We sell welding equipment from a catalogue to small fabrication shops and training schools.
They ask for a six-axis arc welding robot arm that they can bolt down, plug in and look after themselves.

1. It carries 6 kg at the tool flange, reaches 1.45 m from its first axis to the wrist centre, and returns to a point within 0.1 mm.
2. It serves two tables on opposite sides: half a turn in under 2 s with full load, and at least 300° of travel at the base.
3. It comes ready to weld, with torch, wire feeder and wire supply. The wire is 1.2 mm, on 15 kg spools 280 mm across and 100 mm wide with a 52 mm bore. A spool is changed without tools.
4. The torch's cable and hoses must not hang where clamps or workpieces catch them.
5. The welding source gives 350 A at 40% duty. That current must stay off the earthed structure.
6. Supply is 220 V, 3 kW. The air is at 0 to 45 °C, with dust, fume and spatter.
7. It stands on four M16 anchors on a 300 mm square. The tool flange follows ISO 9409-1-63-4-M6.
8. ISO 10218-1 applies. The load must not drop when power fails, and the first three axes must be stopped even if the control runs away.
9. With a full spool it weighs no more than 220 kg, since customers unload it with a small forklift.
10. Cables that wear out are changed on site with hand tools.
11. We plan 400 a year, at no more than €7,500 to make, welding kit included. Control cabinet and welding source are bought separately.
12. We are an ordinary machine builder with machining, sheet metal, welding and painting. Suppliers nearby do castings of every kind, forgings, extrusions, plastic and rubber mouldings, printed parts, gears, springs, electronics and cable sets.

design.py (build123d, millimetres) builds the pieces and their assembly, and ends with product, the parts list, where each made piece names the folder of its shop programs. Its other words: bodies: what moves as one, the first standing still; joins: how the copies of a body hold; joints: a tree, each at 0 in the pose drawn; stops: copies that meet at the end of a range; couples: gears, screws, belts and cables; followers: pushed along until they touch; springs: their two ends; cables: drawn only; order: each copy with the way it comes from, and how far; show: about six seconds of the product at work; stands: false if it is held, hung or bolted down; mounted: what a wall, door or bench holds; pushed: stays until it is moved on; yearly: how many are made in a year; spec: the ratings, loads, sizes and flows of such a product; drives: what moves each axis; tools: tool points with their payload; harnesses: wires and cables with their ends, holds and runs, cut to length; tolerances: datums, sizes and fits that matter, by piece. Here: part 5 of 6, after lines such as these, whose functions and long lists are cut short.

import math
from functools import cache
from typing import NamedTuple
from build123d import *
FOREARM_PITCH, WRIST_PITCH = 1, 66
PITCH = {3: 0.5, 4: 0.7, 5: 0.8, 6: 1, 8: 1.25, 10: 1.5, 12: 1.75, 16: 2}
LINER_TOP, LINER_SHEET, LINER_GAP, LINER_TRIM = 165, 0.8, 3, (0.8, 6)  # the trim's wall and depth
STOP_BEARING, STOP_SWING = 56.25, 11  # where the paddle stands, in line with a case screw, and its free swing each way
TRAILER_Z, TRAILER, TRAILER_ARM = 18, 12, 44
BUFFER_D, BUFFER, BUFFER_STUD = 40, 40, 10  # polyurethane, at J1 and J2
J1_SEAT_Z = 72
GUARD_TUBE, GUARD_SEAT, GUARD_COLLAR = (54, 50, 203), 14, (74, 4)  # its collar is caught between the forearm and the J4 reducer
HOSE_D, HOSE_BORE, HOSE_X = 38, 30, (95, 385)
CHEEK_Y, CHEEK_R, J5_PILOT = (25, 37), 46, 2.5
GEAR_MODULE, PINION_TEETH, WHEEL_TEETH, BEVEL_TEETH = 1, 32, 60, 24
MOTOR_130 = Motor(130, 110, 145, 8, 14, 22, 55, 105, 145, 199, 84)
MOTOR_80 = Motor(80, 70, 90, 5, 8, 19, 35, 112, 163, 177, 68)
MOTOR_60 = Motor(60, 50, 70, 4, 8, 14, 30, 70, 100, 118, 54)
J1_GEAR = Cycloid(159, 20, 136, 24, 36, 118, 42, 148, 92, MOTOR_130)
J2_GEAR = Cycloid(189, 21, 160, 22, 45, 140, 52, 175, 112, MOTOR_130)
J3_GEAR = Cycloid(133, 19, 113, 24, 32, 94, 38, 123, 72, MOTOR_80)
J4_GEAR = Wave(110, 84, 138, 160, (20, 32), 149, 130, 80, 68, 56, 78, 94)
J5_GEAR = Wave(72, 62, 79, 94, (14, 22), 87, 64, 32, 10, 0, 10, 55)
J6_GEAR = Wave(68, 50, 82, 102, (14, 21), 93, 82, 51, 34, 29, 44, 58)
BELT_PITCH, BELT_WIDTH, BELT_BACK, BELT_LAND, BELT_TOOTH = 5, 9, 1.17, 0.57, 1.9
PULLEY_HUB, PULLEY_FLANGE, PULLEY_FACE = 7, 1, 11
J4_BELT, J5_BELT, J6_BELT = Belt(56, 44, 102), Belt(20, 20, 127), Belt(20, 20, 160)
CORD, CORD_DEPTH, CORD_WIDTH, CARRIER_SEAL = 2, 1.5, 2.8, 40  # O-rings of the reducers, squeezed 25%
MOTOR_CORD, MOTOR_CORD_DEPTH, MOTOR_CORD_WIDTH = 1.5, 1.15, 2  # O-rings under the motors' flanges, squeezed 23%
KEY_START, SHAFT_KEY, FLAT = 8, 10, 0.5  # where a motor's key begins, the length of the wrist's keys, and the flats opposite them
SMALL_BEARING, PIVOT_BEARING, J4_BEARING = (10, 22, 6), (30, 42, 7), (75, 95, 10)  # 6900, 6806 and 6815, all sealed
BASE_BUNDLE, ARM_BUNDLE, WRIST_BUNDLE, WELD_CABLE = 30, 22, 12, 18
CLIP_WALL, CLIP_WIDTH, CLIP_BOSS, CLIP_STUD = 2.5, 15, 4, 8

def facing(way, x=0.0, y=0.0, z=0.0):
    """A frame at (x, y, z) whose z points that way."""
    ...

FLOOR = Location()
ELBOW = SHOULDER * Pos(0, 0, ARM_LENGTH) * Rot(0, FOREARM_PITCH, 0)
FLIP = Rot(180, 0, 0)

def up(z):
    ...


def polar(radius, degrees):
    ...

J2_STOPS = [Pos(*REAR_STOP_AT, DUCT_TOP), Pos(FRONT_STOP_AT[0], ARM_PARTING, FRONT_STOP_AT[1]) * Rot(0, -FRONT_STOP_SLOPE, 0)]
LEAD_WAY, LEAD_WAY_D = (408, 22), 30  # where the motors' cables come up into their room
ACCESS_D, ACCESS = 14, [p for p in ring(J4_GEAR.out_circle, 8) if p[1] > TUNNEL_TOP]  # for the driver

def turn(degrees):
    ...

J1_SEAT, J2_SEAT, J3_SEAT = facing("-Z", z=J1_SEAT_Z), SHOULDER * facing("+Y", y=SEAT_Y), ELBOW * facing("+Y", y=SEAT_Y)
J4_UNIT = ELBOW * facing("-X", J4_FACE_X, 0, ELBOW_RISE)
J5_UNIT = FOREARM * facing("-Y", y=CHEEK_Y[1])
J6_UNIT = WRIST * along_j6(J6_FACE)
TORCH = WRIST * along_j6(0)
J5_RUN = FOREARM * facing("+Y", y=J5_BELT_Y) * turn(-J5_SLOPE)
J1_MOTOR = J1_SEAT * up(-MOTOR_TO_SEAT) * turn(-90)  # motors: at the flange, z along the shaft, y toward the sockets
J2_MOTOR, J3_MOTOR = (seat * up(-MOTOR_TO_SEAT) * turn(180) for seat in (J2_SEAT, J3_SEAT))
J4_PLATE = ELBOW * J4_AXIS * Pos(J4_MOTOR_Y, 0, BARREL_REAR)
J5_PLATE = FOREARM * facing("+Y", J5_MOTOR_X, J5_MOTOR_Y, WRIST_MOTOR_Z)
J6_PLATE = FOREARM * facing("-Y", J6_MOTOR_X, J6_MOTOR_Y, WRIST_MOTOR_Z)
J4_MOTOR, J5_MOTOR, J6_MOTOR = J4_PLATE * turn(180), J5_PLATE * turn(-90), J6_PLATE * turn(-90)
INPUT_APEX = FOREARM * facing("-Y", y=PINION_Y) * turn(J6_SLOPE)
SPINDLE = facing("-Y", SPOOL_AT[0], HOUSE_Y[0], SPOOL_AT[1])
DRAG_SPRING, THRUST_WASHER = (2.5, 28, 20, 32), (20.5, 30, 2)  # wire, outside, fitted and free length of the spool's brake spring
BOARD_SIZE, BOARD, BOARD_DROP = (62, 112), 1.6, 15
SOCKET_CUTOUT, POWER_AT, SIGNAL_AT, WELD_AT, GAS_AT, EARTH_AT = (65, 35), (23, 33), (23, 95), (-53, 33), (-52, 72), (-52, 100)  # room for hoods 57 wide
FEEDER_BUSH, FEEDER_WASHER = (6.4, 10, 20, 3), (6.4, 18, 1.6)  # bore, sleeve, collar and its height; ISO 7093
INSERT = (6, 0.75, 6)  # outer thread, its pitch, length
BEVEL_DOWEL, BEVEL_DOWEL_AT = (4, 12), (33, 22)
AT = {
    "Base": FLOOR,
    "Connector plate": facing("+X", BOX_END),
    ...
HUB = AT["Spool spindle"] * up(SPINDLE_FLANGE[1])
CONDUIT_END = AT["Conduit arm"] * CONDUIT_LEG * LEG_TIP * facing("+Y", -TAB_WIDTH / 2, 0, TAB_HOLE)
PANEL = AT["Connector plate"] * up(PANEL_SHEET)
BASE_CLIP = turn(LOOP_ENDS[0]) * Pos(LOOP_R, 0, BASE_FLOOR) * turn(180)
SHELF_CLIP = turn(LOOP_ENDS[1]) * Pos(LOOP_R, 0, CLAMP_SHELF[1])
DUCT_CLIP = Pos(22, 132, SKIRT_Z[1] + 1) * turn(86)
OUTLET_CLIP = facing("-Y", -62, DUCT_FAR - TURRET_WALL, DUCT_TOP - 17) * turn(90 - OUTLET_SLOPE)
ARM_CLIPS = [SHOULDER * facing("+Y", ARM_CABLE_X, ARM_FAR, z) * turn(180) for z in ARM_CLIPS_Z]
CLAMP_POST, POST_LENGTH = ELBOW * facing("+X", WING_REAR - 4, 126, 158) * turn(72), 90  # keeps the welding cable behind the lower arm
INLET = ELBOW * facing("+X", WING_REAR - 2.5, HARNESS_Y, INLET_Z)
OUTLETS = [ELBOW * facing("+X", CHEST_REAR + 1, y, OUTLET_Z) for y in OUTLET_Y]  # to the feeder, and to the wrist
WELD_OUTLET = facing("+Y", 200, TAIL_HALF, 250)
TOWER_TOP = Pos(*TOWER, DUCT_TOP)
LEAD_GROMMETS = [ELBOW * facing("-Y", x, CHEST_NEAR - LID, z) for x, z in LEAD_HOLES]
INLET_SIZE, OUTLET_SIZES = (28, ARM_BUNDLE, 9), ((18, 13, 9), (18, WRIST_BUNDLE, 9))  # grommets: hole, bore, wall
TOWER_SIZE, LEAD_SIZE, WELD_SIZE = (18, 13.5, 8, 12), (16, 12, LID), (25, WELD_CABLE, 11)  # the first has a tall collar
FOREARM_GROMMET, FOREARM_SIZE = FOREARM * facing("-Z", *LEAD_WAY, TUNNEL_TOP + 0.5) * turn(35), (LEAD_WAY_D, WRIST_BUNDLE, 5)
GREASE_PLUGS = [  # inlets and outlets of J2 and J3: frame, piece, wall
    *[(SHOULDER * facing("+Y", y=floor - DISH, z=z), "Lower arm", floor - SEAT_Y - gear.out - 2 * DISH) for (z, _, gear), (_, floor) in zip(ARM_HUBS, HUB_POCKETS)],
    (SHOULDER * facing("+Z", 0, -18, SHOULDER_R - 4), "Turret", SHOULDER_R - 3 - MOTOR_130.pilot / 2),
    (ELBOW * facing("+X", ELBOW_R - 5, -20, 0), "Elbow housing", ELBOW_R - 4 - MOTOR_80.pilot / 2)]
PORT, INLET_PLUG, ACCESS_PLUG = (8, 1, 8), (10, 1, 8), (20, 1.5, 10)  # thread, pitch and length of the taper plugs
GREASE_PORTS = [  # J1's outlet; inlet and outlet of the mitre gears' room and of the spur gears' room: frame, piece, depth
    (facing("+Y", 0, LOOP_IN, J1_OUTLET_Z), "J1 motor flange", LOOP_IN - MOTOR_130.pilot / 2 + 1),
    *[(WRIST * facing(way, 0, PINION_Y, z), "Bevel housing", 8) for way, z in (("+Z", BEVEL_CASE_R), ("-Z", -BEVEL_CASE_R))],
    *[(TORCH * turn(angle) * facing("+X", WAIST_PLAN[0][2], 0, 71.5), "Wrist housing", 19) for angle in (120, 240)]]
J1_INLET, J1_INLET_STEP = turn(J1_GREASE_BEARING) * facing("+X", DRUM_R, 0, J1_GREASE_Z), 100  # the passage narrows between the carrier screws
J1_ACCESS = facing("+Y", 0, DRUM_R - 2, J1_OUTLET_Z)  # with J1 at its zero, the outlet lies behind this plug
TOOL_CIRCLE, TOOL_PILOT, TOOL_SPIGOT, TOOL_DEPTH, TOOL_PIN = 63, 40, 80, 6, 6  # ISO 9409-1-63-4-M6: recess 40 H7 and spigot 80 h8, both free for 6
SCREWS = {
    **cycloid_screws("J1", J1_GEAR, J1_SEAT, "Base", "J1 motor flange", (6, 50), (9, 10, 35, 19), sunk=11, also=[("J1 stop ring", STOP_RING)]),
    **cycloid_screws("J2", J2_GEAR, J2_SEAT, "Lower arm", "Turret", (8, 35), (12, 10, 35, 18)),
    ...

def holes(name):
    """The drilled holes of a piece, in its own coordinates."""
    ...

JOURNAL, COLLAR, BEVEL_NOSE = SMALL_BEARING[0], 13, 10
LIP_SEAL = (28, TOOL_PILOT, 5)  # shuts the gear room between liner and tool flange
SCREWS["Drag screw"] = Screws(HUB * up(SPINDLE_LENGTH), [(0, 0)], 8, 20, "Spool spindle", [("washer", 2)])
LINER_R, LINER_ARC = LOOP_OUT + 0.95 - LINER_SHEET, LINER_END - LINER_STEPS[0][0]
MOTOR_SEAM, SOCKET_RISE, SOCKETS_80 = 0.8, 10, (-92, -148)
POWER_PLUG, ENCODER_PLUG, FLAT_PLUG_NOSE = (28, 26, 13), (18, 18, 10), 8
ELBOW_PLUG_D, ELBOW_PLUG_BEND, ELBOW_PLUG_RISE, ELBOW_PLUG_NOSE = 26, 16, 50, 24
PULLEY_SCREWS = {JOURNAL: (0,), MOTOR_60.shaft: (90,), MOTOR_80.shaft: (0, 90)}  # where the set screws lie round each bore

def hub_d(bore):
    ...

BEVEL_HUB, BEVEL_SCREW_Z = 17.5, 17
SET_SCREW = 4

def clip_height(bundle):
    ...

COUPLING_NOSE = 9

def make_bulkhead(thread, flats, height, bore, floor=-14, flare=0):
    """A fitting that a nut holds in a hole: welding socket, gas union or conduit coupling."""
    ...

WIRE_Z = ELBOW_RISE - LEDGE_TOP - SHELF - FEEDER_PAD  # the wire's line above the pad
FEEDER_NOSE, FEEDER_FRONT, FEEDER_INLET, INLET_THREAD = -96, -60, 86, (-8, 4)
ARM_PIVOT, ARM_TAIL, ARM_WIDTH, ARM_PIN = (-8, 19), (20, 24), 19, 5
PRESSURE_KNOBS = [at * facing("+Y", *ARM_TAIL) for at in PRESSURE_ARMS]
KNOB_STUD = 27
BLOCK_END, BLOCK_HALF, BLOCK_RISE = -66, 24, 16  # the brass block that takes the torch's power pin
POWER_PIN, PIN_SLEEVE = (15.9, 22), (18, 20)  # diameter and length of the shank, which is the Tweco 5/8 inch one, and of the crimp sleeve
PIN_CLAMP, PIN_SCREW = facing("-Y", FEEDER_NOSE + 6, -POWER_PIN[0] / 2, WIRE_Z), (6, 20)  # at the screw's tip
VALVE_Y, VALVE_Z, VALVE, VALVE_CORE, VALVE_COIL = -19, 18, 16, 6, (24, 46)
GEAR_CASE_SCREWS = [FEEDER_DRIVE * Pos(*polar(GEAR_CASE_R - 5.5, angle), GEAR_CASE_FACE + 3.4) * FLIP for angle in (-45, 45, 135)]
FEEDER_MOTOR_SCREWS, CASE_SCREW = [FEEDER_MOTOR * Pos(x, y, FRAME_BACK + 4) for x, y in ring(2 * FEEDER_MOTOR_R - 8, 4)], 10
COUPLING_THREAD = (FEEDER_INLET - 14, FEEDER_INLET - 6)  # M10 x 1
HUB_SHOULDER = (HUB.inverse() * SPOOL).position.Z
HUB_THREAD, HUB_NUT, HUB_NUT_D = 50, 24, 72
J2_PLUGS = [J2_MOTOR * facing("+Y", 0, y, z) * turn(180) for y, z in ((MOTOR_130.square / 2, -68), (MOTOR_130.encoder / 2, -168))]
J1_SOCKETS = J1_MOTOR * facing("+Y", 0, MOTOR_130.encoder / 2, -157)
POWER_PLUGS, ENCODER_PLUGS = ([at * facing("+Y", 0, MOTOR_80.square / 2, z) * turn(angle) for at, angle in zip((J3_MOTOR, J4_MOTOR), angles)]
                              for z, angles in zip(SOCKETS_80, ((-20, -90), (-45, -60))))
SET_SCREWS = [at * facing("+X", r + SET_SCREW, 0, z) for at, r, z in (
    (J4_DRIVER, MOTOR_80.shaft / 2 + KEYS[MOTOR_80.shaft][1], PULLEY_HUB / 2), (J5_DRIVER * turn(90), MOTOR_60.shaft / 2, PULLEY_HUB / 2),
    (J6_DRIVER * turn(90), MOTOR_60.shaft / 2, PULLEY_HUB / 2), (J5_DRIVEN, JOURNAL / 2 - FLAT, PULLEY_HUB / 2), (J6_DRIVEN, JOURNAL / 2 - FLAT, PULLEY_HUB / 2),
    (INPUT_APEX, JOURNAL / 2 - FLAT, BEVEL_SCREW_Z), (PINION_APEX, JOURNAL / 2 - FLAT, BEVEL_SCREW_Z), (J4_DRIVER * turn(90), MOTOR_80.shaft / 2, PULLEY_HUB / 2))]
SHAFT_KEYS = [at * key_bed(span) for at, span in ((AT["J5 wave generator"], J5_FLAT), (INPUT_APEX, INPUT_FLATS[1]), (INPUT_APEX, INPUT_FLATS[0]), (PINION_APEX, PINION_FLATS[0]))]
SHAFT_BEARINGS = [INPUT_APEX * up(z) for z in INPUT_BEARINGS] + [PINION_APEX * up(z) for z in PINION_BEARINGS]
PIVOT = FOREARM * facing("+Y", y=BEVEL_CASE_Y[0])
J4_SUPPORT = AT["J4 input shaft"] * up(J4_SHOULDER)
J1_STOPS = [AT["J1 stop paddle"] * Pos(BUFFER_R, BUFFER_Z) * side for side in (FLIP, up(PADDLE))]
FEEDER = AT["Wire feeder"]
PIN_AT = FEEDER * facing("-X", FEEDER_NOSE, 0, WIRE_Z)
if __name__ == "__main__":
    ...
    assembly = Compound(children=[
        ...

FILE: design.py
        CONDUIT_END * make_bulkhead(12, 15, COUPLING_NOSE, 3, flare=10),  # Conduit coupling-1
    ])


# ======== The product

def spot(frame, x=0.0, y=0.0, z=0.0):
    return [round(v, 3) for v in (frame * Pos(x, y, z)).position]


def way(frame, x=0.0, y=0.0, z=1.0):
    return [round(v, 6) for v in (frame * Pos(x, y, z)).position - frame.position]


def copies(name, count=None):
    return [f"{name}-{k + 1}" for k in range(count or (len(SCREWS[name].spots) if name in SCREWS else 1))]


def every(*names):
    """The copies named; a name without a number stands for all screws of that name, or for the only copy."""
    return [copy for name in names for copy in ([name] if name[0] == "@" or name.rpartition("-")[2].isdigit() else copies(name))]


def thread(d, pitch, start, end, male=False):
    return {"male": male, "d": d, "pitch": pitch, "from": list(start), "to": list(end)}


def tapped(name):
    return [thread(h.thread, h.pitch, spot(h.at), spot(h.at, z=-h.tapped)) for h in holes(name) if h.thread]


def bought(what, material, finish, grams, threads=(), **more):
    return {"bought": what, "material": material, "finish": finish, "grams": grams, **({"threads": list(threads)} if threads else {}), **more}


RED, BLACK, STEEL, ALLOY, SHEET = "#ee2418 paint", "#222224 paint", "bright steel", "aluminium 6061-T6", "mild steel S235"
MADE = {
    "Base": ("cast iron", BLACK), "Lower arm": ("ductile iron", RED),
    **dict.fromkeys(("Turret", "Elbow housing", "J4 belt cover", "Forearm", "Wrist housing"), ("aluminium A356", RED)),
    "Bevel housing": (ALLOY, RED), "Wrist cap": ("aluminium 5052-H32", RED),
    **dict.fromkeys(("J1 motor flange", "J4 pulley", "J4 input shaft", "Guard tube", "Bearing spacer"), (ALLOY, "aluminium")),
    **dict.fromkeys(("J6 input shaft", "J6 pinion shaft", "J6 wheel"), ("alloy steel 42CrMo4", STEEL)),
    "Pivot sleeve": ("steel C45", STEEL), "Tool flange": ("steel C45", "blackened steel"), "Spool spindle": ("steel C45", "zinc steel"),
    "Wrist liner": ("acetal (POM)", "black plastic"), "Feeder pad": ("phenolic laminate", "black plastic"), "Torch adapter": ("phenolic laminate", "#c4c4c2 paint"),
    **dict.fromkeys(("Connector plate", "Battery lid", "Elbow lid", "Spool bracket"), (SHEET, BLACK)),
    "Conduit arm": ("structural steel S355", BLACK), **dict.fromkeys(("J1 stop ring", "J1 trailing ring", "J1 stop paddle"), ("structural steel S355", "zinc steel")),
    "J3 stop block": ("steel C45", RED), "J3 stop buffer": ("rubber NBR", "#ee2418 rubber"), "Drag spring": ("spring steel", STEEL),
    **dict.fromkeys(("Loop liner", "Pivot shim"), ("stainless steel 304", STEEL)),
    **dict.fromkeys(("Turret lid", "Shoulder cap", "Elbow cap", "Cable cover", "Junction lid"), (SHEET, RED)),
    **dict.fromkeys(("J4 motor plate", "Wrist motor plate", "Feeder shelf"), (SHEET, "zinc steel")),
    "Side cover": ("ABS", "#29292b plastic"), "Far side cover": ("ABS", "#ee2418 plastic"), "Spool guard": ("PC", "clear"),
    "Duct seal": ("rubber NBR", "black rubber"), "Encoder board": ("FR4", "green"), "Loop bridge": ("acetal (POM)", "black plastic"),
    "Bearing retainer": (SHEET, "zinc steel"), "Duct lid": ("aluminium 5052-H32", RED),
}
pieces = {name: {"folder": name.lower().replace(" ", "_"), "material": material, "finish": finish} for name, (material, finish) in MADE.items()}
PAINTED_OVER = ("J3 stop screw", "J5 output screw", "J6 case screw")
pieces |= {name: {"bought": f"ISO4762 M{s.size}x{s.length}", "finish": RED if name in PAINTED_OVER else "blackened steel"} for name, s in SCREWS.items()}

SERVOS = {MOTOR_130: ("1.5 kW, 6 N m, peak 18 N m, 7.5 A, 3000 rpm", 12, (4600, 1900, 500, 2000)),
          MOTOR_80: ("750 W, 2.4 N m, peak 7.2 N m, 4.2 A, 4500 rpm", 4, (1800, 900, 120, 700)),
          MOTOR_60: ("200 W, 0.64 N m, peak 1.9 N m, 1.6 A, 5000 rpm", 1.3, (620, 400, 80, 300))}  # rating with the top speed, brake in N m, grams
for servo, (rating, holds, masses) in SERVOS.items():
    unit = f"AC servo motor {servo.square} mm, 220 V, {rating}, with 24 V spring brake {holds} N m and 17-bit multi-turn absolute encoder"
    for part, material, grams in zip(("stator", "brake", "encoder", "rotor"), ("steel", "steel", "aluminium", "steel"), masses):
        end = [thread(6, 1, (0, 0, servo.shaft_length), (0, 0, servo.shaft_length - 16))] if part == "rotor" and servo.shaft > 15 else []
        pieces[f"Servo {servo.square} {part}"] = bought(unit, material, STEEL if part == "rotor" else "#1c1c1e paint", grams, end)
# Each plug is drawn in one piece with its socket and listed with its motor; its cable half goes on the harness
pieces["J1 socket block"] = bought(pieces["Servo 130 stator"]["bought"], "PA6", "black plastic", 10)
pieces["Motor plug"] = bought(pieces["Servo 130 stator"]["bought"], "aluminium", "#38383a paint", 110)
pieces |= {name: bought(pieces["Servo 80 stator"]["bought"], "PA6", "black plastic", grams) for name, grams in (("Power plug", 12), ("Encoder plug", 5))}

RATIOS = {"J1": 105, "J2": 121, "J3": 108, "J4": 50, "J5": 80, "J6": 30}
for joint, size, torque, moment, gear, masses in (("J1", 42, 412, 1660, J1_GEAR, (2000, 3500, 300, 300)), ("J2", 80, 784, 2150, J2_GEAR, (2900, 5600, 350, 320)),
                                                  ("J3", 25, 245, 784, J3_GEAR, (1300, 2000, 220, 190))):
    unit = f"two-stage cycloidal reducer, size {size}N, {RATIOS[joint]} to 1, {torque} N m, sealed, with angular contact main bearings for {moment} N m"
    for part, grams in zip(("reducer case", "reducer carrier", "main bearing", "input pinion"), masses):
        pieces[f"{joint} {part}"] = bought(unit, "alloy steel", "grey steel" if "case" in part else STEEL, grams, tapped(f"{joint} {part}"))
    pieces[f"{joint} O-ring"] = {"bought": f"ORING {gear.pilot_d - 2 * CORD_DEPTH:g}x{CORD}", "material": "rubber NBR"}
for joint, size, torque, gear, belt, driver, masses in (("J4", 40, 137, J4_GEAR, J4_BELT, MOTOR_80, (3600, 700, 850)), ("J5", 20, 34, J5_GEAR, J5_BELT, MOTOR_60, (600, 330, 35)),
                                                        ("J6", 25, 27, J6_GEAR, J6_BELT, MOTOR_60, (950, 230, 150))):
    unit = f"strain wave reducer, {'hollow ' * bool(gear.bore)}unit {size}, {RATIOS[joint]} to 1, {torque} N m, sealed, with crossed roller output bearing"
    for part, grams in zip(("reducer case", "reducer output", "wave generator"), masses):
        pieces[f"{joint} {part}"] = bought(unit, "alloy steel", "blackened steel" if "case" in part else STEEL, grams, tapped(f"{joint} {part}"))
    pieces[f"{joint} belt"] = bought(f"timing belt HTD 5M, {BELT_WIDTH} wide, endless, {belt.teeth * BELT_PITCH} long, {belt.teeth} teeth", "rubber", "black rubber",
                                     round(0.15 * belt.teeth), flexible=True)
for name, teeth, bore, grams in (("J4 motor pulley", J4_BELT.driver, MOTOR_80.shaft, 130), ("Wrist motor pulley", J5_BELT.driver, MOTOR_60.shaft, 24),
                                 ("Wrist pulley", J5_BELT.driven, JOURNAL, 28)):
    pieces[name] = bought(f"timing pulley HTD 5M, {teeth} teeth, {BELT_WIDTH} mm belt, bore {bore} with keyway", "aluminium", "aluminium", grams,
                          [thread(4, 0.7, *[spot(turn(angle), d / 2, 0, PULLEY_HUB / 2) for d in (hub_d(bore), bore)]) for angle in PULLEY_SCREWS[bore]])

TORCH_KIT, FEEDER_KIT = "robot MIG torch 350 A, gas cooled, with collision mount and its switch", "robot wire feeder, four rollers, 24 V 60 W motor, with gas valve"
KNOB_THREADS = [thread(ARM_PIN, PITCH[ARM_PIN], (at.position.X, 0, WIRE_Z + BLOCK_RISE), spot(at, z=-KNOB_STUD - 1)) for at in PRESSURE_KNOBS]
SPOOL_KIT, HUB_KIT = "spool of copper-coated welding wire 1.2 mm, 15 kg", "spool hub for a 52 mm bore, with driving pin and nut"
pieces |= {
    **{name: bought(f"heavy-duty connector 10B, {poles}, bulkhead housing", "aluminium", "grey paint", 140)
       for name, poles in (("Power socket", "42 poles, 10 A 250 V, pins"), ("Signal socket", "42 poles, 10 A 250 V, sockets"))},
    "Welding socket": bought("insulated panel socket for welding cable 50-70, 400 A", "bakelite", "black plastic", 60, [thread(24, 1.5, (0, 0, 0), (0, 0, -14), True)]),
    "Welding socket nut": bought("insulating panel nut M24x1.5", "PA6", "black plastic", 3, [thread(24, 1.5, (0, 0, 0), (0, 0, 6))]),
    "Gas union": bought("bulkhead push-in union for 6 mm hose, M12x1", "brass", "brass", 30, [thread(12, 1, (0, 0, 0), (0, 0, -14), True)]),
    "Conduit coupling": bought("insulating quick coupling for wire conduit, M12x1, with a flared ceramic inlet", "PA6", "black plastic", 5, [thread(12, 1, (0, 0, 0), (0, 0, -14), True)]),
    "Bulkhead nut": bought("panel nut M12x1, 17 across flats", "brass", "brass", 7, [thread(12, 1, (0, 0, 0), (0, 0, 6))]),
    "Earth lock washer": bought("serrated lock washer DIN6798 for M4, bites through the coat", "spring steel", "zinc steel", 0.2),
    "Standoff": bought(f"hexagon standoff M3x{BOARD_DROP}, tapped through", "brass", "brass", 2, [thread(3, 0.5, (0, 0, 0), (0, 0, BOARD_DROP))]),
    "Stop buffer": bought(f"polyurethane stop buffer {BUFFER_D} x {BUFFER}, 90 Shore A, on a steel plate with an M8 stud", "TPU", "black rubber", 80,
                          [thread(8, 1.25, (0, 0, 0), (0, 0, -BUFFER_STUD), True)]),
    **{name: bought(f"taper screw plug DIN906 M{d}x{pitch}", "steel", "blackened steel", grams, [thread(d, pitch, (0, 0, 0), (0, 0, -length), True)])
       for name, (d, pitch, length), grams in (("Taper plug", PORT, 3), ("Inlet plug", INLET_PLUG, 4), ("Access plug", ACCESS_PLUG, 20))},
    "Threaded insert": bought(f"threaded insert M4 in M{INSERT[0]}x{INSERT[1]}, {INSERT[2]} long", "brass", "brass", 1,
                              [thread(*INSERT[:2], (0, 0, INSERT[2]), (0, 0, 0), True), thread(4, 0.7, (0, 0, INSERT[2]), (0, 0, 0))]),
    "Feeder bush": bought("insulating shoulder bush for M6, of hard laminate, %g x %g, collar %g x %g" % FEEDER_BUSH, "phenolic laminate", "black plastic", 2),
    "Feeder washer": bought("large washer ISO7093 M6, 18 x 1.6", "steel", "zinc steel", 3),
    "Edge bush": bought(f"end bush for a cable tube of {GUARD_TUBE[1]} mm bore", "PA6", "black plastic", 7),
    "Wrist seal": bought("rotary shaft seal %d x %d x %d" % LIP_SEAL, "rubber NBR", "black rubber", 6),
    "Clamp post": bought(f"hexagon standoff M8x{POST_LENGTH}, male and female", "steel", "zinc steel", 95,
                         [thread(8, 1.25, (0, 0, 0), (0, 0, -CLIP_STUD), True), thread(8, 1.25, (0, 0, POST_LENGTH), (0, 0, POST_LENGTH - 12))]),
    "Clamp nut": {"bought": "ISO4035 M8"}, "Bevel housing dowel": {"bought": "ISO2338 %dx%d" % BEVEL_DOWEL},
    "Guard spacer": {"bought": "ISO7089 M6"}, "Tool dowel": {"bought": f"ISO2338 {TOOL_PIN}x16"},
    **{name: bought(f"hinged rubber-lined harness clamp {d:g} mm, on an M8 stud", "steel", "zinc steel", round(10 + 0.7 * d), [thread(8, 1.25, (0, 0, 0), (0, 0, -CLIP_STUD), True)])
       for name, d in (("Base harness clamp", BASE_BUNDLE), ("Arm harness clamp", ARM_BUNDLE), ("Forearm harness clamp", WRIST_BUNDLE), ("Welding cable clamp", WELD_CABLE))},
    **{name: bought(f"slit rubber grommet for a {size[0]} mm hole, bore {size[1]:g}", "rubber NBR", "black rubber", size[0] // 6)
       for name, size in (("Inlet grommet", INLET_SIZE), ("Outlet grommet", OUTLET_SIZES[0]), ("Wrist lead grommet", OUTLET_SIZES[1]), ("Turret grommet", TOWER_SIZE),
                          ("Lead grommet", LEAD_SIZE), ("Welding cable grommet", WELD_SIZE))},
    "Forearm grommet": bought(f"slit rubber grommet, angled 45 degrees, for a {LEAD_WAY_D} mm hole, bore {WRIST_BUNDLE}", "rubber NBR", "black rubber", 10),
    "Liner trim": bought(f"edge trim, round-nosed channel for {LINER_SHEET} mm sheet, cut {math.radians(LINER_ARC) * LINER_R:.0f} long", "PA6", "black plastic", 12),
    "Blind grommet": bought(f"blind rubber grommet for a {ACCESS_D} mm hole", "rubber NBR", "black rubber", 3),
    "Grease plug": bought("screw plug M10x1 with captive NBR face seal, steel, hexagon socket 5", "steel", "zinc steel", 8, [thread(10, 1, (0, 0, 0), (0, 0, -8), True)]),
    **{f"{name} O-ring": {"bought": f"ORING {bore}x{cord}", "material": "rubber NBR"}
       for name, bore, cord in (("Carrier", CARRIER_SEAL, CORD), ("Large motor", MOTOR_130.pilot, MOTOR_CORD), ("Small motor", MOTOR_80.pilot, MOTOR_CORD))},
    "Shaft key": bought(f"parallel key DIN6885 A 3x3x{SHAFT_KEY}", "steel C45", STEEL, 0.7),
    "Set screw": {"bought": f"ISO4026 M4x{SET_SCREW}"},
    "Mitre gear": bought(f"straight bevel gear, 1 to 1, module {GEAR_MODULE}, {BEVEL_TEETH} teeth, hardened, bore {JOURNAL} with keyway", "alloy steel", "blackened steel", 18,
                         [thread(4, 0.7, (BEVEL_HUB / 2, 0, BEVEL_SCREW_Z), (JOURNAL / 2, 0, BEVEL_SCREW_Z))]),
    **{f"{name} bearing {side} ring": bought(f"deep groove ball bearing {number}-2RS, %d x %d x %d, sealed and greased" % size, "bearing steel", STEEL, grams)
       for name, number, size, masses in (("Shaft", 6900, SMALL_BEARING, (3, 7)), ("Pivot", 6806, PIVOT_BEARING, (10, 16)), ("J4", 6815, J4_BEARING, (55, 95)))
       for side, grams in zip(("inner", "outer"), masses)},
    "Ribbed hose": bought(f"corrugated guard hose {HOSE_D} mm, with a snap cuff, its other end slotted", "PA6", "#c9c6c4 plastic", 70),
    "Collision mount": bought(TORCH_KIT, "aluminium", "aluminium", 750), "Mount bellows": bought(TORCH_KIT, "rubber", "black rubber", 30),
    "Torch holder": bought(TORCH_KIT, "aluminium", "#dedcd4 paint", 300), "Torch neck": bought(TORCH_KIT, "copper", "#242424 plastic", 330),
    "Holder screw": bought(TORCH_KIT, "steel", "blackened steel", 1),
    "Gas nozzle": bought(TORCH_KIT, "copper", "chrome", 100), "Contact tip": bought(TORCH_KIT, "copper", "copper", 12),
    "Power pin": bought("power pin for a MIG torch, Tweco 5/8 inch, with crimp sleeve for 60 mm2, gas barb and liner seat", "brass", "brass", 90),
    "Power pin screw": {"bought": "ISO4762 M%dx%d" % PIN_SCREW, "finish": "blackened steel"},
    "Wire feeder": bought(FEEDER_KIT, "aluminium", "aluminium", 700, [thread(12, 1, *[(x, 0, WIRE_Z) for x in INLET_THREAD[::-1]]), KNOB_THREADS[1],
                                                                      *[thread(3, 0.5, spot(at, z=-5.2), spot(at, z=-CASE_SCREW - 0.5)) for at in GEAR_CASE_SCREWS + FEEDER_MOTOR_SCREWS]]),
    "Feeder case screw": bought(FEEDER_KIT, "steel", "zinc steel", 1, [thread(3, 0.5, (0, 0, 0), (0, 0, -CASE_SCREW), True)]),
    "Pressure knob": bought(FEEDER_KIT, "steel", "black plastic", 15, [thread(ARM_PIN, PITCH[ARM_PIN], (0, 0, 0), (0, 0, -KNOB_STUD), True)]),
    "Torch block": bought(FEEDER_KIT, "brass", "brass", 360, [KNOB_THREADS[0], thread(PIN_SCREW[0], 1, *[spot(PIN_CLAMP, z=z) for z in (BLOCK_HALF - POWER_PIN[0] / 2, 0)])]),
    **{name: bought(FEEDER_KIT, material, finish, grams) for name, material, finish, grams in (
        ("Feeder motor", "steel", "zinc steel", 2000), ("Feeder gear case", "steel", "aluminium", 675), ("Feed roller", "steel", STEEL, 60), ("Pressure roller", "steel", STEEL, 45),
        ("Pressure arm", "aluminium", "aluminium", 22), ("Gas valve", "brass", "chrome", 55),
        ("Valve coil", "copper", "black plastic", 30), ("Gas pipe", "aluminium", "aluminium", 3), ("Feeder terminal box", "PA6", "#b4b4b2 plastic", 25))},
    "Feeder inlet": bought("inlet guide for 1.2 mm wire, M12x1 and M10x1", "steel C45", "blackened steel", 55,
                           [thread(d, 1, *[(x, 0, WIRE_Z) for x in span], True) for d, span in ((12, INLET_THREAD[::-1]), (10, COUPLING_THREAD))]),
    "Inlet coupling": bought("quick coupling for wire conduit, M10x1, nickel plated", "brass", "chrome", 18, [thread(10, 1, *[(x, 0, WIRE_Z) for x in COUPLING_THREAD])]),
    "Wire spool": bought(SPOOL_KIT, "PS", "#343436 plastic", 700), "Wire coil": bought(SPOOL_KIT, "steel", "copper", 15000),
    "Spool hub": bought(HUB_KIT, "PA6", "black plastic", 210, [thread(HUB_THREAD, 3, (0, 0, HUB_SHOULDER + 82), (0, 0, HUB_SHOULDER + 110), True)]),
    "Spool nut": bought("spool hub nut M50x3", "PA6", "black plastic", 60, [thread(HUB_THREAD, 3, (0, 0, 0), (0, 0, HUB_NUT))]),
    "Thrust washer": bought("washer %g x %g x %g" % THRUST_WASHER, "steel", "zinc steel", 6),
    "Drag washer": bought("large washer 8.4 x 30 x 2", "steel", "zinc steel", 10),
}


def servo_case(size, number=1):
    return [f"Servo {size} {part}-{number}" for part in ("stator", "brake", "encoder")]


def cycloid_case(joint):
    return [f"{joint} reducer case", *copies(f"{joint} main bearing", 2)]


def bearing_rings(side, *numbers):
    return [f"Shaft bearing {side} ring-{n}" for n in numbers]


def weld_clamps(*numbers):
    return [f"Welding cable clamp-{n}" for n in numbers]


TORCH_PARTS = ["Collision mount", "Mount bellows", "Torch holder", *copies("Holder screw", 4), "Torch neck", "Gas nozzle", "Contact tip"]
FEEDER_PARTS = ["Wire feeder", "Feeder motor", "Feeder gear case", *copies("Feeder case screw", len(GEAR_CASE_SCREWS + FEEDER_MOTOR_SCREWS)),
                *[copy for name in ("Feed roller", "Pressure roller", "Pressure arm", "Pressure knob") for copy in copies(name, 2)],
                "Torch block", "Gas valve", "Valve coil", "Gas pipe", "Feeder terminal box"]
bodies = {
    "base": every("Base"),
    "turret": every("Turret", "J1 motor flange", "J1 stop ring", "Taper plug-1", "Turret lid", "Duct lid", "Duct seal", *cycloid_case("J1"), *cycloid_case("J2"), "J1 O-ring-1", "J2 O-ring-1",
                    *servo_case(130), *servo_case(130, 2), "J1 socket block", *copies("Motor plug", 2), "J1 case screw", "J1 motor screw", "J2 case screw", "J2 motor screw",
                    "Neck screw", "Turret lid screw", "Duct lid screw", "Stop buffer-3", "Stop buffer-4", *weld_clamps(2, 3, 4), "Welding cable grommet", "Turret grommet", "Grease plug-3", "Base harness clamp-2",
                    *copies("Arm harness clamp", 2), "Spool bracket", "Conduit arm", "Spool guard", "Spool spindle", "Bracket screw", "Spindle screw", "Drag screw",
                    "Drag spring", "Drag washer", "Conduit coupling", "Bulkhead nut-2", *copies("Guard spacer", 4), *copies("Large motor O-ring", 2)),
    "lower arm": every("Lower arm", "J2 reducer carrier", "J3 reducer carrier", "J2 carrier screw", "J3 carrier screw", "Shoulder cap", "Elbow cap", "Cable cover",
                       "Shoulder cap screw", "Elbow cap screw", "Cable cover screw", "J3 stop screw", "J3 stop block", "J3 stop buffer", *copies("Grease plug", 2),
                       *weld_clamps(5, 6), *copies("Clamp nut", 2),
                       "Arm harness clamp-3", "Arm harness clamp-4", "Carrier O-ring-2", "Carrier O-ring-3"),
    "elbow": every("Elbow housing", *cycloid_case("J3"), "J3 O-ring-1", "Small motor O-ring-1", *servo_case(80), *servo_case(80, 2), *copies("Power plug", 2), *copies("Encoder plug", 2),
                   "J3 case screw", "J3 motor screw", "Elbow lid", "Junction lid",
                   "Elbow lid screw", "Junction lid screw", "Inlet grommet", "Outlet grommet", "Wrist lead grommet", *copies("Lead grommet", 2), "Grease plug-4", "J4 reducer case", "J4 case screw",
                   "J4 motor plate", "J4 plate screw", "J4 motor screw", "J4 belt", "J4 belt cover", "J4 cover screw", "Feeder shelf", "Shelf screw", "Feeder screw", *FEEDER_PARTS, "Feeder inlet",
                   "Feeder pad", *copies("Feeder bush", 4), *copies("Feeder washer", 4), "Inlet coupling", "Power pin", "Power pin screw", "J4 bearing outer ring", "Clamp post", *weld_clamps(7)),
    "forearm": every("Forearm", "J4 reducer output", "J4 output screw", "Guard tube", "Edge bush", "Ribbed hose", "Forearm harness clamp", "Forearm grommet", *copies("Blind grommet", 2), "Side cover", "Far side cover",
                     "Side cover screw", "Far cover screw", *servo_case(60), *servo_case(60, 2), *copies("Wrist motor plate", 2),
                     *[f"{joint} {part}" for joint in ("J5", "J6") for part in ("plate screw", "motor screw", "belt")],
                     "J5 reducer case", "J5 case screw", "Pivot sleeve", "Pivot shim", "Pivot screw", "Pivot bearing inner ring", *bearing_rings("outer", 1, 2)),
    "wrist": every("Wrist housing", "J5 reducer output", "J5 output screw", "Bevel housing", "Bevel housing screw", "Pivot bearing outer ring", *bearing_rings("outer", 3, 4),
                   "Bearing spacer", "Bearing retainer", "J6 reducer case", "J6 case screw", "Wrist cap", "Wrist liner", "Liner screw", "Bevel housing dowel", *copies("Taper plug", 5)[1:]),
    "flange": every("Tool flange", "J6 reducer output", "Tool flange screw", "Tool dowel", "Torch adapter", "Adapter screw", "Mount screw", *TORCH_PARTS,
                    "Wrist seal", *copies("Threaded insert", 4)),
    "J1 stop": every("J1 trailing ring", "J1 stop paddle", *copies("Stop buffer", 2)),
    "J1 rotor": every("Servo 130 rotor-1", "J1 input pinion", "J1 pinion screw"),
    "J2 rotor": every("Servo 130 rotor-2", "J2 input pinion", "J2 pinion screw"),
    "J3 rotor": every("Servo 80 rotor-1", "J3 input pinion", "J3 pinion screw"),
    "J4 rotor": every("Servo 80 rotor-2", "J4 motor pulley", "Set screw-1", "Set screw-8"),
    "J5 rotor": every("Servo 60 rotor-1", "Wrist motor pulley-1", "Set screw-2"),
    "J6 rotor": every("Servo 60 rotor-2", "Wrist motor pulley-2", "Set screw-3"),
    "J4 wave": every("J4 wave generator", "J4 input shaft", "J4 bearing inner ring", "J4 pulley", "J4 pulley screw"),
    "J5 wave": every("J5 wave generator", "Wrist pulley-1", "Shaft key-1", "Set screw-4"),
    "J6 input": every("J6 input shaft", "Wrist pulley-2", "Mitre gear-1", "Shaft key-2", "Shaft key-3", "Set screw-5", "Set screw-6", *bearing_rings("inner", 1, 2)),
    "J6 pinion": every("J6 pinion shaft", "Mitre gear-2", "Shaft key-4", "Set screw-7", *bearing_rings("inner", 3, 4)),
    "J6 wave": every("J6 wave generator", "J6 wheel", "J6 wheel screw"),
    "spool": every("Spool hub", "Thrust washer", "Spool nut", "Wire spool", "Wire coil"),
}


def hinge(name, on, moves, frame, span=None, **more):
    return {"name": name, "type": "hinge", "on": on, "moves": moves, "at": spot(frame), "axis": way(frame), **({"range": span} if span else {}), **more}


# The ranges are the controller's. J1, J2 and J3 meet a buffer about two degrees beyond each end; J4 to J6 have no stop.
joints = [
    hinge("J1", "base", "turret", up(J1_SEAT_Z), [-175, 175]),
    hinge("J2", "turret", "lower arm", J2_SEAT, [-150, 85]),
    hinge("J3", "lower arm", "elbow", J3_SEAT, [-80 - FOREARM_PITCH, 80 - FOREARM_PITCH]),
    hinge("J4", "elbow", "forearm", J4_UNIT, [-150, 150]),
    hinge("J5", "forearm", "wrist", J5_UNIT, [-105 - WRIST_PITCH, 130 - WRIST_PITCH]),
    hinge("J6", "wrist", "flange", J6_UNIT, [-220, 220]),
    *[hinge(name, on, name, frame) for name, on, frame in (
        ("J1 rotor", "turret", J1_MOTOR * FLIP), ("J2 rotor", "turret", J2_MOTOR), ("J3 rotor", "elbow", J3_MOTOR), ("J4 wave", "elbow", J4_UNIT * up(-50)),
        ("J4 rotor", "elbow", J4_MOTOR * FLIP), ("J5 wave", "forearm", J5_UNIT * up(-20)), ("J5 rotor", "forearm", J5_MOTOR * FLIP), ("J6 wave", "wrist", J6_UNIT * up(-30)),
        ("J6 pinion", "wrist", SHAFT_BEARINGS[2]), ("J6 rotor", "forearm", J6_MOTOR))],
    hinge("J6 input", "wrist", "J6 input", SHAFT_BEARINGS[0]),  # runs in the forearm's pivot sleeve on J5's axis, but is counted from the wrist
    hinge("spool", "turret", "spool", HUB, holds_by=["Spool spindle-1", "Spool hub-1"]),
    hinge("J1 stop", "base", "J1 stop", AT["J1 trailing ring"] * up(TRAILER / 2), [-STOP_SWING, STOP_SWING]),
]
couples = [
    *[{"follows": f"{joint} rotor", "drive": joint, "ratio": sign * RATIOS[joint], "between": every(f"{joint} input pinion", f"{joint} reducer {part}"), "unit": True}
      for joint, sign, part in (("J1", -1, "carrier"), ("J2", 1, "carrier"), ("J3", -1, "carrier"))],
    *[{"follows": f"{joint} wave", "drive": joint, "ratio": -RATIOS[joint], "between": every(f"{joint} wave generator", f"{joint} reducer output"), "unit": True}
      for joint in ("J4", "J5", "J6")],
    {"follows": "J4 rotor", "drive": "J4 wave", "between": ["J4 motor pulley-1", "J4 pulley-1"], "belt": "J4 belt-1"},
    {"follows": "J5 rotor", "drive": "J5 wave", "between": ["Wrist motor pulley-1", "Wrist pulley-1"], "belt": "J5 belt-1"},
    {"follows": "J6 pinion", "drive": "J6 wave", "ratio": -WHEEL_TEETH / PINION_TEETH, "between": ["J6 pinion shaft-1", "J6 wheel-1"]},
    {"follows": "J6 input", "drive": "J6 pinion", "ratio": -1, "between": ["Mitre gear-1", "Mitre gear-2"]},
    {"follows": "J6 rotor", "drive": "J6 input", "between": ["Wrist motor pulley-2", "Wrist pulley-2"], "belt": "J6 belt-1"},
]
# Rated: at most the motor's torque through the gearing (85% in the cycloidal, 70% in the strain wave stages), and at most the reducer's rating. J2's peak is capped in its drive, to spare J1's bearings.
# J6: belt, mitre and spur gears (91%) bring 1.09 N m to the wave generator, of which its seals and grease take up to 0.6; 30 x 0.49 is 14.7 N m.
drives = [{"joint": joint, "by": [f"Servo {size} stator-{n}", f"Servo {size} rotor-{n}"], "rated": rated, "peak": peak, "speed": speed, "brake": True}
          for joint, size, n, rated, peak, speed in (("J1", 130, 1, 412, 1030, 170), ("J2", 130, 2, 615, 900, 148), ("J3", 80, 1, 220, 610, 240),
                                                     ("J4", 80, 2, 90, 180, 300), ("J5", 60, 1, 34, 74, 300), ("J6", 60, 2, 12, 35, 430))]
drives[5]["with"] = "J5"

# "glue" on a bearing is retaining compound. Set screws, clamp studs, the screws of feeder and bridge, and all that clamp metal on metal get thread lock as well
joins = [
    ["Tool dowel-1", "Tool flange-1", "press"], ["Bevel housing dowel-1", "Wrist housing-1", "press"], ["Wrist seal-1", "Tool flange-1", "press"],
    ["J1 stop paddle-1", "J1 trailing ring-1", "weld"], ["Loop liner-1", "Base-1", "glue"], ["Liner trim-1", "Loop liner-1", "glue"], ["J3 stop buffer-1", "J3 stop block-1", "glue"],
    ["J4 bearing inner ring-1", "J4 input shaft-1", "press"], ["J4 bearing outer ring-1", "Elbow housing-1", "glue"],
    ["Guard tube-1", "Forearm-1", "glue"], ["Ribbed hose-1", "Forearm-1", "snap"], ["Edge bush-1", "Guard tube-1", "glue"], ["Duct seal-1", "Duct lid-1", "glue"],
    *[[grommet, wall, "snap"] for grommet, wall in (("Inlet grommet-1", "Elbow housing-1"), ("Outlet grommet-1", "Elbow housing-1"), ("Turret grommet-1", "Turret-1"),
                                                     ("Wrist lead grommet-1", "Elbow housing-1"), ("Welding cable grommet-1", "Turret-1"), ("Forearm grommet-1", "Forearm-1"),
                                                     ("Lead grommet-1", "Elbow lid-1"), ("Lead grommet-2", "Elbow lid-1"), ("Blind grommet-1", "Forearm-1"), ("Blind grommet-2", "Forearm-1"))],
    ["Pivot bearing outer ring-1", "Bevel housing-1", "glue"],  # its inner ring floats on the sleeve, which two jacking screws draw out for another shim
    *[[copy, seat, join] for numbers, shaft, housing in (((1, 2), "J6 input shaft-1", "Pivot sleeve-1"), ((3, 4), "J6 pinion shaft-1", "Bevel housing-1"))
      for side, seat, join in (("inner", shaft, "press"), ("outer", housing, "glue")) for copy in bearing_rings(side, *numbers)],
]


def put(frame, travel, *names):
    """A step: the copies come in against the frame's z, or along it if travel is negative."""
    return {"put": every(*names), "from": way(frame, z=math.copysign(1, travel)), "travel": abs(travel)}


def screw_in(name):
    screws = SCREWS[f"{name} screw"]
    return put(screws.at, screws.length + screws.sunk + 2, f"{name} screw")


def group(name, first, *steps):
    return {"group": name, "steps": [{"put": every(*first)}, *steps]}


def lid(name, screws=None):
    return put(AT[name], 50, name), screw_in(screws or name)


def whole_servo(size, number=1):
    return [*servo_case(size, number), f"Servo {size} rotor-{number}"]


def cycloid_unit(joint):
    return group(f"{joint} reducer", [*cycloid_case(joint), f"{joint} reducer carrier", f"{joint} input pinion"],
                 {"put": [f"{joint} O-ring-1"], "in_place": "opened"},  # it is stretched over the pilot
                 put(AT[f"{joint} reducer case"], 10, f"Carrier O-ring-{joint[1]}"))


def wave_unit(joint):
    return [f"{joint} {part}" for part in ("reducer case", "reducer output", "wave generator")]


def shaft_bearing(number, travel):
    return put(SHAFT_BEARINGS[number - 1], travel, *bearing_rings("inner", number), *bearing_rings("outer", number))


def port(number):
    return put(GREASE_PORTS[number - 1][0], 12, f"Taper plug-{number}")


def key(number):
    return put(SHAFT_KEYS[number - 1], 5, f"Shaft key-{number}")


def lock(number):
    return put(SET_SCREWS[number - 1], 12, f"Set screw-{number}")


# A belt that is "wound" is an endless one, laid on its pulleys with the motor's plate loose and then drawn tight
order = [
    {"put": ["Base-1"]}, put(BASE_CLIP, 20, "Base harness clamp-1", *weld_clamps(1)), put(FLOOR, 150, "Earth lock washer-2"), screw_in("Base earth"), put(J1_INLET, 12, "Inlet plug"),
    group("J1 stop", ["J1 trailing ring"], put(FLOOR, 20, "J1 stop paddle"), *[put(at, 20, f"Stop buffer-{k + 1}") for k, at in enumerate(J1_STOPS)]),
    put(FLOOR, 140, "@J1 stop"), put(FLOOR, 80, "Loop bridge"), screw_in("Bridge"), put(J1_ACCESS, 20, "Access plug"), put(FLOOR, 130, "Loop liner"), put(FLOOR, 10, "Liner trim"),
    # Harness and welding cable are laid into the open base here, and their loops are formed in full view.
    group("connector plate", ["Connector plate"], put(PANEL, 20, "Power socket", "Signal socket", "Welding socket", "Gas union"), screw_in("Socket"),
          put(PANEL, -20, "Welding socket nut", "Bulkhead nut-1", "Earth lock washer-1"), screw_in("Earth")),
    put(PANEL, 45, "@connector plate"), screw_in("Connector plate"),
    group("battery lid", ["Battery lid"], put(FLOOR, -20, *copies("Standoff", 4)), screw_in("Standoff"), *lid("Encoder board", "Board")),
    put(FLOOR, 45, "@battery lid"), screw_in("Battery lid"),
    cycloid_unit("J1"),
    group("J1 drive", ["J1 motor flange"], put(J1_SEAT, 80, "@J1 reducer"), put(J1_SEAT, 40, "J1 stop ring"), screw_in("J1 case"), port(1), put(FLOOR, 10, "Large motor O-ring-1")),
    group("turret", ["Turret"], put(FLOOR, 130, "Base harness clamp-2", *weld_clamps(2)),
          put(FLOOR, -40, "@J1 drive"), screw_in("Neck"),
          put(FLOOR, 490, *whole_servo(130), "J1 socket block"), screw_in("J1 motor"), screw_in("J1 pinion")),
    # Their free ends are fed up through the deck's slot while the turret hangs over the base; the upper clamps are closed through the duct's mouth.
    put(FLOOR, 130, "@turret"), screw_in("J1 carrier"), put(DUCT_CLIP, 70, "Arm harness clamp-1"),
    {"put": ["Arm harness clamp-2"], "path": [[0, -10, 0], [20, 0, 0], [0, 0, 50]]}, put(TOWER_TOP, 20, "Turret grommet"), put(J2_STOPS[1], 20, "Stop buffer-4"),
    put(WELD_OUTLET, 20, "Welding cable grommet", *weld_clamps(3, 4)),
    cycloid_unit("J2"), put(J2_SEAT, 100, "@J2 reducer"), screw_in("J2 case"), put(J2_SEAT, -130, "Large motor O-ring-2"),
    put(J2_SEAT, -130, *whole_servo(130, 2), *copies("Motor plug", 2)), screw_in("J2 motor"), screw_in("J2 pinion"), put(FLOOR, 20, "Grease plug-3"),
    put(J2_SEAT, 60, "Lower arm"), screw_in("J2 carrier"), put(J2_SEAT, 50, "Grease plug-1"), *lid("Shoulder cap"),
    put(J2_SEAT, 20, "Arm harness clamp-3", "Arm harness clamp-4"), put(J2_SEAT, -20, "J3 stop block"), screw_in("J3 stop"), put(J2_SEAT, -20, "J3 stop buffer"),
    cycloid_unit("J3"), group("J4 shaft", ["J4 input shaft"], put(J4_SUPPORT, 40, "J4 bearing inner ring", "J4 bearing outer ring")),
    group("elbow", ["Elbow housing"], put(J3_SEAT, 190, "@J3 reducer"), screw_in("J3 case"), put(J3_SEAT, -40, "Small motor O-ring-1"),
          put(J3_SEAT, -80, *whole_servo(80), "Power plug-1", "Encoder plug-1"), screw_in("J3 motor"), screw_in("J3 pinion"),
          put(GREASE_PLUGS[3][0], 20, "Grease plug-4"), put(INLET, 20, "Inlet grommet"), put(OUTLETS[0], 20, "Outlet grommet", "Wrist lead grommet"), put(INLET, 20, "Clamp post"), put(INLET, 20, *weld_clamps(7)),
          put(J4_UNIT, 170, *wave_unit("J4")), screw_in("J4 case"), put(J4_SUPPORT, 70, "@J4 shaft"), *lid("J4 pulley"), *lid("J4 motor plate", "J4 plate"),
          put(J4_PLATE, -60, *whole_servo(80, 2), "Power plug-2", "Encoder plug-2"), screw_in("J4 motor"), put(J4_PLATE, 40, "J4 motor pulley"), lock(1), lock(8), {"put": ["J4 belt-1"], "in_place": "wound"}),
    put(J3_SEAT, -130, "@elbow"), screw_in("J3 carrier"), put(J3_SEAT, 60, "Grease plug-2"), *lid("Elbow cap"),
    group("forearm", ["Forearm"], put(J4_UNIT, -30, "Guard tube"), put(J4_UNIT, -20, "Edge bush")), put(J4_UNIT, 215, "@forearm"),
    put(J4_UNIT, 280, "J4 output screw-2", "J4 output screw-3"), put(J4_UNIT, 120, *[f"J4 output screw-{n}" for n in (1, 4, 5, 6, 7, 8)]),
    *lid("J4 belt cover", "J4 cover"),  # the harness is threaded through this cover and the next lid
    group("elbow lid", ["Elbow lid"], put(AT["Elbow lid"], 20, *copies("Lead grommet", 2))), put(AT["Elbow lid"], 45, "@elbow lid"), screw_in("Elbow lid"),

    {"put": ["Forearm harness clamp-1"], "path": [[0, -12, 0], [-10, 0, 20], [0, -150, 0]]}, put(FOREARM_GROMMET, 25, "Forearm grommet"),
    put(J4_UNIT, 20, *copies("Blind grommet", 2)), put(J4_UNIT, 200, "Ribbed hose"),
    put(J5_UNIT, -60, *wave_unit("J5")), screw_in("J5 case"),
    group("J6 reducer", wave_unit("J6"), *lid("J6 wheel")),
    group("tool flange", ["Tool flange"], put(TORCH, 20, "Tool dowel")),
    group("wrist", ["Wrist housing"], put(TORCH, -20, "Bevel housing dowel"), put(TORCH, 70, "@J6 reducer"), *lid("Wrist cap", "J6 case"), put(TORCH, -90, "Wrist liner"), screw_in("Liner"),
          put(TORCH, 50, "@tool flange"), screw_in("Tool flange"), put(TORCH, 20, "Wrist seal"), port(4), port(5)),
    {"put": ["@wrist"], "path": [[0, -J5_PILOT - 0.2, 0], way(TORCH, z=130)]}, screw_in("J5 output"),
    group("pinion shaft", ["J6 pinion shaft"], put(TORCH, -60, "Bearing retainer"), shaft_bearing(4, -60), put(TORCH, -60, "Bearing spacer"), shaft_bearing(3, -30), key(4)),
    group("bevel box", ["Bevel housing"], {"put": ["Mitre gear-2"], "path": [way(TORCH, z=-12), [0, -45, 0]]}, put(TORCH, 60, "@pinion shaft"), lock(7),
          put(PIVOT, -20, "Pivot bearing inner ring", "Pivot bearing outer ring"), port(2), port(3)),
    put(TORCH, -150, "@bevel box"), screw_in("Bevel housing"),
    group("input shaft", ["J6 input shaft"], shaft_bearing(1, -30), shaft_bearing(2, 40), key(3), put(INPUT_APEX, -20, "Mitre gear-1"), lock(6)),
    group("pivot", ["Pivot sleeve"], put(INPUT_APEX, -60, "@input shaft"), key(2), put(INPUT_APEX, 30, "Wrist pulley-2"), lock(5), put(INPUT_APEX, -40, "Pivot shim")),
    put(INPUT_APEX, 60, "@pivot"), screw_in("Pivot"), key(1), put(J5_RUN, 30, "Wrist pulley-1"), lock(4),
    *[step for joint, plate, n in (("J5", J5_PLATE, 1), ("J6", J6_PLATE, 2)) for step in (
        group(f"{joint} motor", [f"Wrist motor plate-{n}"], put(plate, -40, *whole_servo(60, n)), screw_in(f"{joint} motor"), put(plate, 30, f"Wrist motor pulley-{n}"), lock(n + 1)),
        put(plate, 140, f"@{joint} motor"), screw_in(f"{joint} plate"), {"put": [f"{joint} belt-1"], "in_place": "wound"})],
    *lid("Feeder shelf", "Shelf"), put(ELBOW, 20, "Feeder pad"), put(ELBOW, 40, *FEEDER_PARTS),
    *[{"put": copies(name, 4)[first:first + 2], "path": [way(ELBOW, z=12), [0, side * 60, 0]]} for name in ("Feeder bush", "Feeder washer") for first, side in ((0, -1), (2, 1))],
    screw_in("Feeder"), put(J4_UNIT, -90, "Feeder inlet"), put(J4_UNIT, -20, "Inlet coupling"),
    *lid("Torch adapter", "Adapter"), put(TORCH, 15, *copies("Threaded insert", 4)), put(TORCH, 40, *TORCH_PARTS), screw_in("Mount"),
    put(PIN_AT, POWER_PIN[1] + 2, "Power pin"), put(FEEDER * PIN_CLAMP, PIN_SCREW[1], "Power pin screw"),
    group("cable cover", ["Cable cover"], put(J2_SEAT, 20, *weld_clamps(5, 6)), put(J2_SEAT, -20, *copies("Clamp nut", 2))), put(J2_SEAT, 50, "@cable cover"), screw_in("Cable cover"),
    *lid("Junction lid"), *lid("Side cover"), *lid("Far side cover", "Far cover"),
    put(FLOOR, 20, "Duct lid"), screw_in("Duct lid"), put(FLOOR, 10, "Duct seal"), put(FLOOR, 20, "Stop buffer-3"),
    {"put": ["Turret lid-1"], "path": [[0, 0, 3], [10, 0, 0], [0, 0, 50]]}, screw_in("Turret lid"),
    group("spool holder", ["Spool bracket"], put(SPINDLE, 20, "Conduit arm"), put(SPINDLE, 20, "Spool guard"), put(SPINDLE, 100, *copies("Guard spacer", 4)),
          put(SPINDLE, 100, "Spool spindle"), screw_in("Spindle"),
          put(CONDUIT_END, 20, "Conduit coupling"), put(CONDUIT_END, -20, "Bulkhead nut-2"),
          put(SPINDLE, 120, "Spool hub"), put(SPINDLE, 50, "Thrust washer"), put(SPINDLE, 50, "Drag spring"), put(SPINDLE, 30, "Drag washer"), screw_in("Drag")),
    put(SPINDLE, 60, "@spool holder"), screw_in("Bracket"), put(SPINDLE, 130, "Wire spool", "Wire coil"), put(SPINDLE, 40, "Spool nut"),
]

# ======== Wiring
# The controller's cabinet is left out. Through the sockets on the base it gives:
# - motor power, 220 V three-phase, from one servo drive an axis: J1 and J2 7.5 A, J3 and J4 4.2 A, J5 and J6 1.6 A, three times that for a second;
# - 24 V for the spring brakes, 0.9 to 0.4 A each, from the drives' brake outputs, in the motors' cables; the stop button drops drives and brakes;
# - 5 V, 0.15 A and an RS-485 pair from each drive to its encoder, by way of the encoder board, whose cells add 3.6 V, 0.2 mA;
# - 24 V, 2.5 A for the feeder's motor and 0.3 A for its gas valve, from the welder, and the input for the torch's collision switch.
# Welding current, 350 A at 40% duty, goes to the feeder in a cable of its own; from there it goes through the torch's hose package, with gas and wire.
# Every screen has a pin at each plug, and is earthed at the sockets; the encoder board also bonds the encoders' screens to the base.
# The harness parts in the elbow's junction room, so that the wrist's leads, which J4 twists, are changed by themselves.

def end(on, by, frame, **more):
    """A harness end at the frame, leaving along its z."""
    return {"on": on, "by": by, "at": spot(frame), "out": way(frame), "row": way(frame, 1, 0, 0), **more}


def clamped(copy, frame, bundle):
    return {"by": copy, "at": spot(frame, z=clip_height(bundle)), "along": way(frame, 0, 1, 0)}


def gripped(copy, frame, size):
    return {"by": copy, "at": spot(frame, z=1 - size[2] / 2), "along": way(frame)}


def contacts(copy, at):
    """The back of a 42-pole insert, with the two earth terminals of its frame."""
    back = PANEL * Pos(*at, -5) * FLIP
    pins = {str(k + 1): spot(back, 8 * (k // 6 - 3), 4.5 * (k % 6 - 2.5)) for k in range(42)} | {"PE1": spot(back, -30), "PE2": spot(back, 30)}
    return end(copy, "ferrule", back, amps=10, pins=pins)  # turned crimp contacts that latch in the insert


def round_j1(bearing, z, radius):
    return spot(turn(bearing), radius, 0, z)


def j1_loop(radius, low, high, bend):
    """The way of a cable that comes round the base, turns up at that bearing and goes back under the turret."""
    r = (high - low) / 2
    bow = [round_j1(bend + math.copysign(math.degrees(out / radius), bend), low + r + rise, radius) for out, rise in (polar(r, angle) for angle in (-90, -45, 0, 45, 90))]
    return [*[round_j1(share * bend, low, radius) for share in (0.45, 0.72)], *bow, *[round_j1(share * bend, high, radius) for share in (0.72, 0.45)]]


def motor_cores(n):
    _, phase, coil = MOTOR_CABLES[n - 1]
    return [(f"U{n}", "red", phase), (f"V{n}", "white", phase), (f"W{n}", "black", phase), ("PE", "green-yellow", 0), (f"BRAKE{n}+", "brown", coil), (f"BRAKE{n}-", "blue", coil)]


def encoder_cores(n):
    return [(f"5V_{n}", "red", 0.15), ("0V", "black", 0.15), (f"SD{n}+", "blue", 0.02), (f"SD{n}-", "white", 0.02), ("BAT", "orange", 0.01), ("SCREEN", "drain", 0)]


WELD_AMPS = 221  # root mean square
MOTOR_CABLES = [(1.5, 7.5, 0.9)] * 2 + [(0.5, 4.2, 0.5)] * 2 + [(0.25, 1.6, 0.4)] * 2  # mm2, amps of motor and brake
JUNCTIONS = {"wrist power": ("Micro-Fit 2x7", ELBOW * facing("+Y", -158, 62, 108)), "wrist signal": ("Micro-Fit 2x6", ELBOW * facing("+Y", -132, 62, 95))}
PLUG_TAIL = facing("+X", ELBOW_PLUG_NOSE, 0, ELBOW_PLUG_RISE + ELBOW_PLUG_BEND)
FEEDER_TERMINALS = AT["Wire feeder"] * facing("-X", FEEDER_FRONT)
ends = {
    "power": contacts("Power socket-1", POWER_AT), "signal": contacts("Signal socket-1", SIGNAL_AT),
    "gas in": end("Gas union-1", "fitting", PANEL * Pos(*GAS_AT, -14) * FLIP),
    "earth": {"on": "Earth screw-1", "by": "ring M4", "at": spot(SCREWS["Earth screw"].at), "out": [0, 1, 0], "row": [-1, 0, 0]},
    "base earth": {"on": "Base earth screw-1", "by": "ring M4", "at": spot(SCREWS["Base earth screw"].at), "out": [0.6, -0.8, 0], "row": [0, 0, 1]},
    "trunk": {"board": "Encoder board-1", "ref": "X1"},
    **{f"board {n}": {"board": "Encoder board-1", "ref": f"J{n}", "keyed": "numbered sleeves"} for n in range(1, 7)},
    "motor 1": end("J1 socket block-1", "Mini-Fit 2x4", J1_SOCKETS * Pos(10, 0, SOCKET_RISE / 2) * turn(90), exit=[0, 1, 0]),
    "encoder 1": end("J1 socket block-1", "Micro-Fit 2x3", J1_SOCKETS * Pos(-12, 0, SOCKET_RISE / 2)),
    "motor 2": end("Servo 130 stator-2", "M23 8", J2_PLUGS[0] * PLUG_TAIL, drawn="Motor plug-1", keyed="coded inserts", fitted_in_place=True),
    "encoder 2": end("Servo 130 encoder-2", "M23 6", J2_PLUGS[1] * PLUG_TAIL, drawn="Motor plug-2", keyed="coded inserts", fitted_in_place=True),
    # J3 and J4 have the motor maker's own sealed, angled plugs
    **{f"{what} {3 + k}": end(f"Servo 80 {part}-{k + 1}", by, plugs[k] * facing("+X", size[0] / 2 + FLAT_PLUG_NOSE, 0, size[2] / 2), drawn=f"{name}-{k + 1}",
                             fitted_in_place=True)
       for what, part, by, name, plugs, size in (("motor", "stator", "Mini-Fit 2x4", "Power plug", POWER_PLUGS, POWER_PLUG),
                                                 ("encoder", "brake", "Micro-Fit 2x3", "Encoder plug", ENCODER_PLUGS, ENCODER_PLUG)) for k in range(2)},
    **{name: end("Elbow housing-1", by, at, mates=f"Wrist.{name}") for name, (by, at) in JUNCTIONS.items()},
    "gas out": end("Gas valve-1", "fitting", FEEDER_TERMINALS * Pos(-VALVE_Y, VALVE_Z), after="Wire feeder-1"),
    "feeder": end("Feeder terminal box-1", "Mini-Fit 2x3", FEEDER_TERMINALS * Pos(1, VALVE_Z), after="Wire feeder-1"),
}
holds = {
    "box": {"at": [182, 2, 48], "along": [-1, -0.3, -0.1]},
    "base": clamped("Base harness clamp-1", BASE_CLIP, BASE_BUNDLE), "shelf": clamped("Base harness clamp-2", SHELF_CLIP, BASE_BUNDLE),
    **{name: clamped(f"Arm harness clamp-{k + 1}", frame, ARM_BUNDLE)
       for k, (name, frame) in enumerate(zip(("duct", "shoulder", "arm foot", "arm head"), (DUCT_CLIP, OUTLET_CLIP, *ARM_CLIPS)))},
    "tower": gripped("Turret grommet-1", TOWER_TOP, TOWER_SIZE),
    "inlet": gripped("Inlet grommet-1", INLET, INLET_SIZE), "outlet": gripped("Outlet grommet-1", OUTLETS[0], OUTLET_SIZES[0]),
    "lid 4": gripped("Lead grommet-1", LEAD_GROMMETS[0], LEAD_SIZE), "lid 3": gripped("Lead grommet-2", LEAD_GROMMETS[1], LEAD_SIZE),
}
# The harness is led up the arm as that is built: the step after which each of these is plugged or closed.
for step, names in (("J1 carrier screw-1", ("shelf", "motor 1", "encoder 1")), ("Turret grommet-1", ("duct", "shoulder", "tower")), ("J2 motor screw-1", ("motor 2", "encoder 2")),
                    ("Elbow cap screw-1", ("arm foot", "arm head", "inlet", "outlet")),
                    ("Elbow lid screw-1", ("lid 3", "lid 4", "motor 3", "motor 4", "encoder 3", "encoder 4")), ("Forearm grommet-1", JUNCTIONS)):
    for name in names:
        (ends | holds)[name]["after"] = step
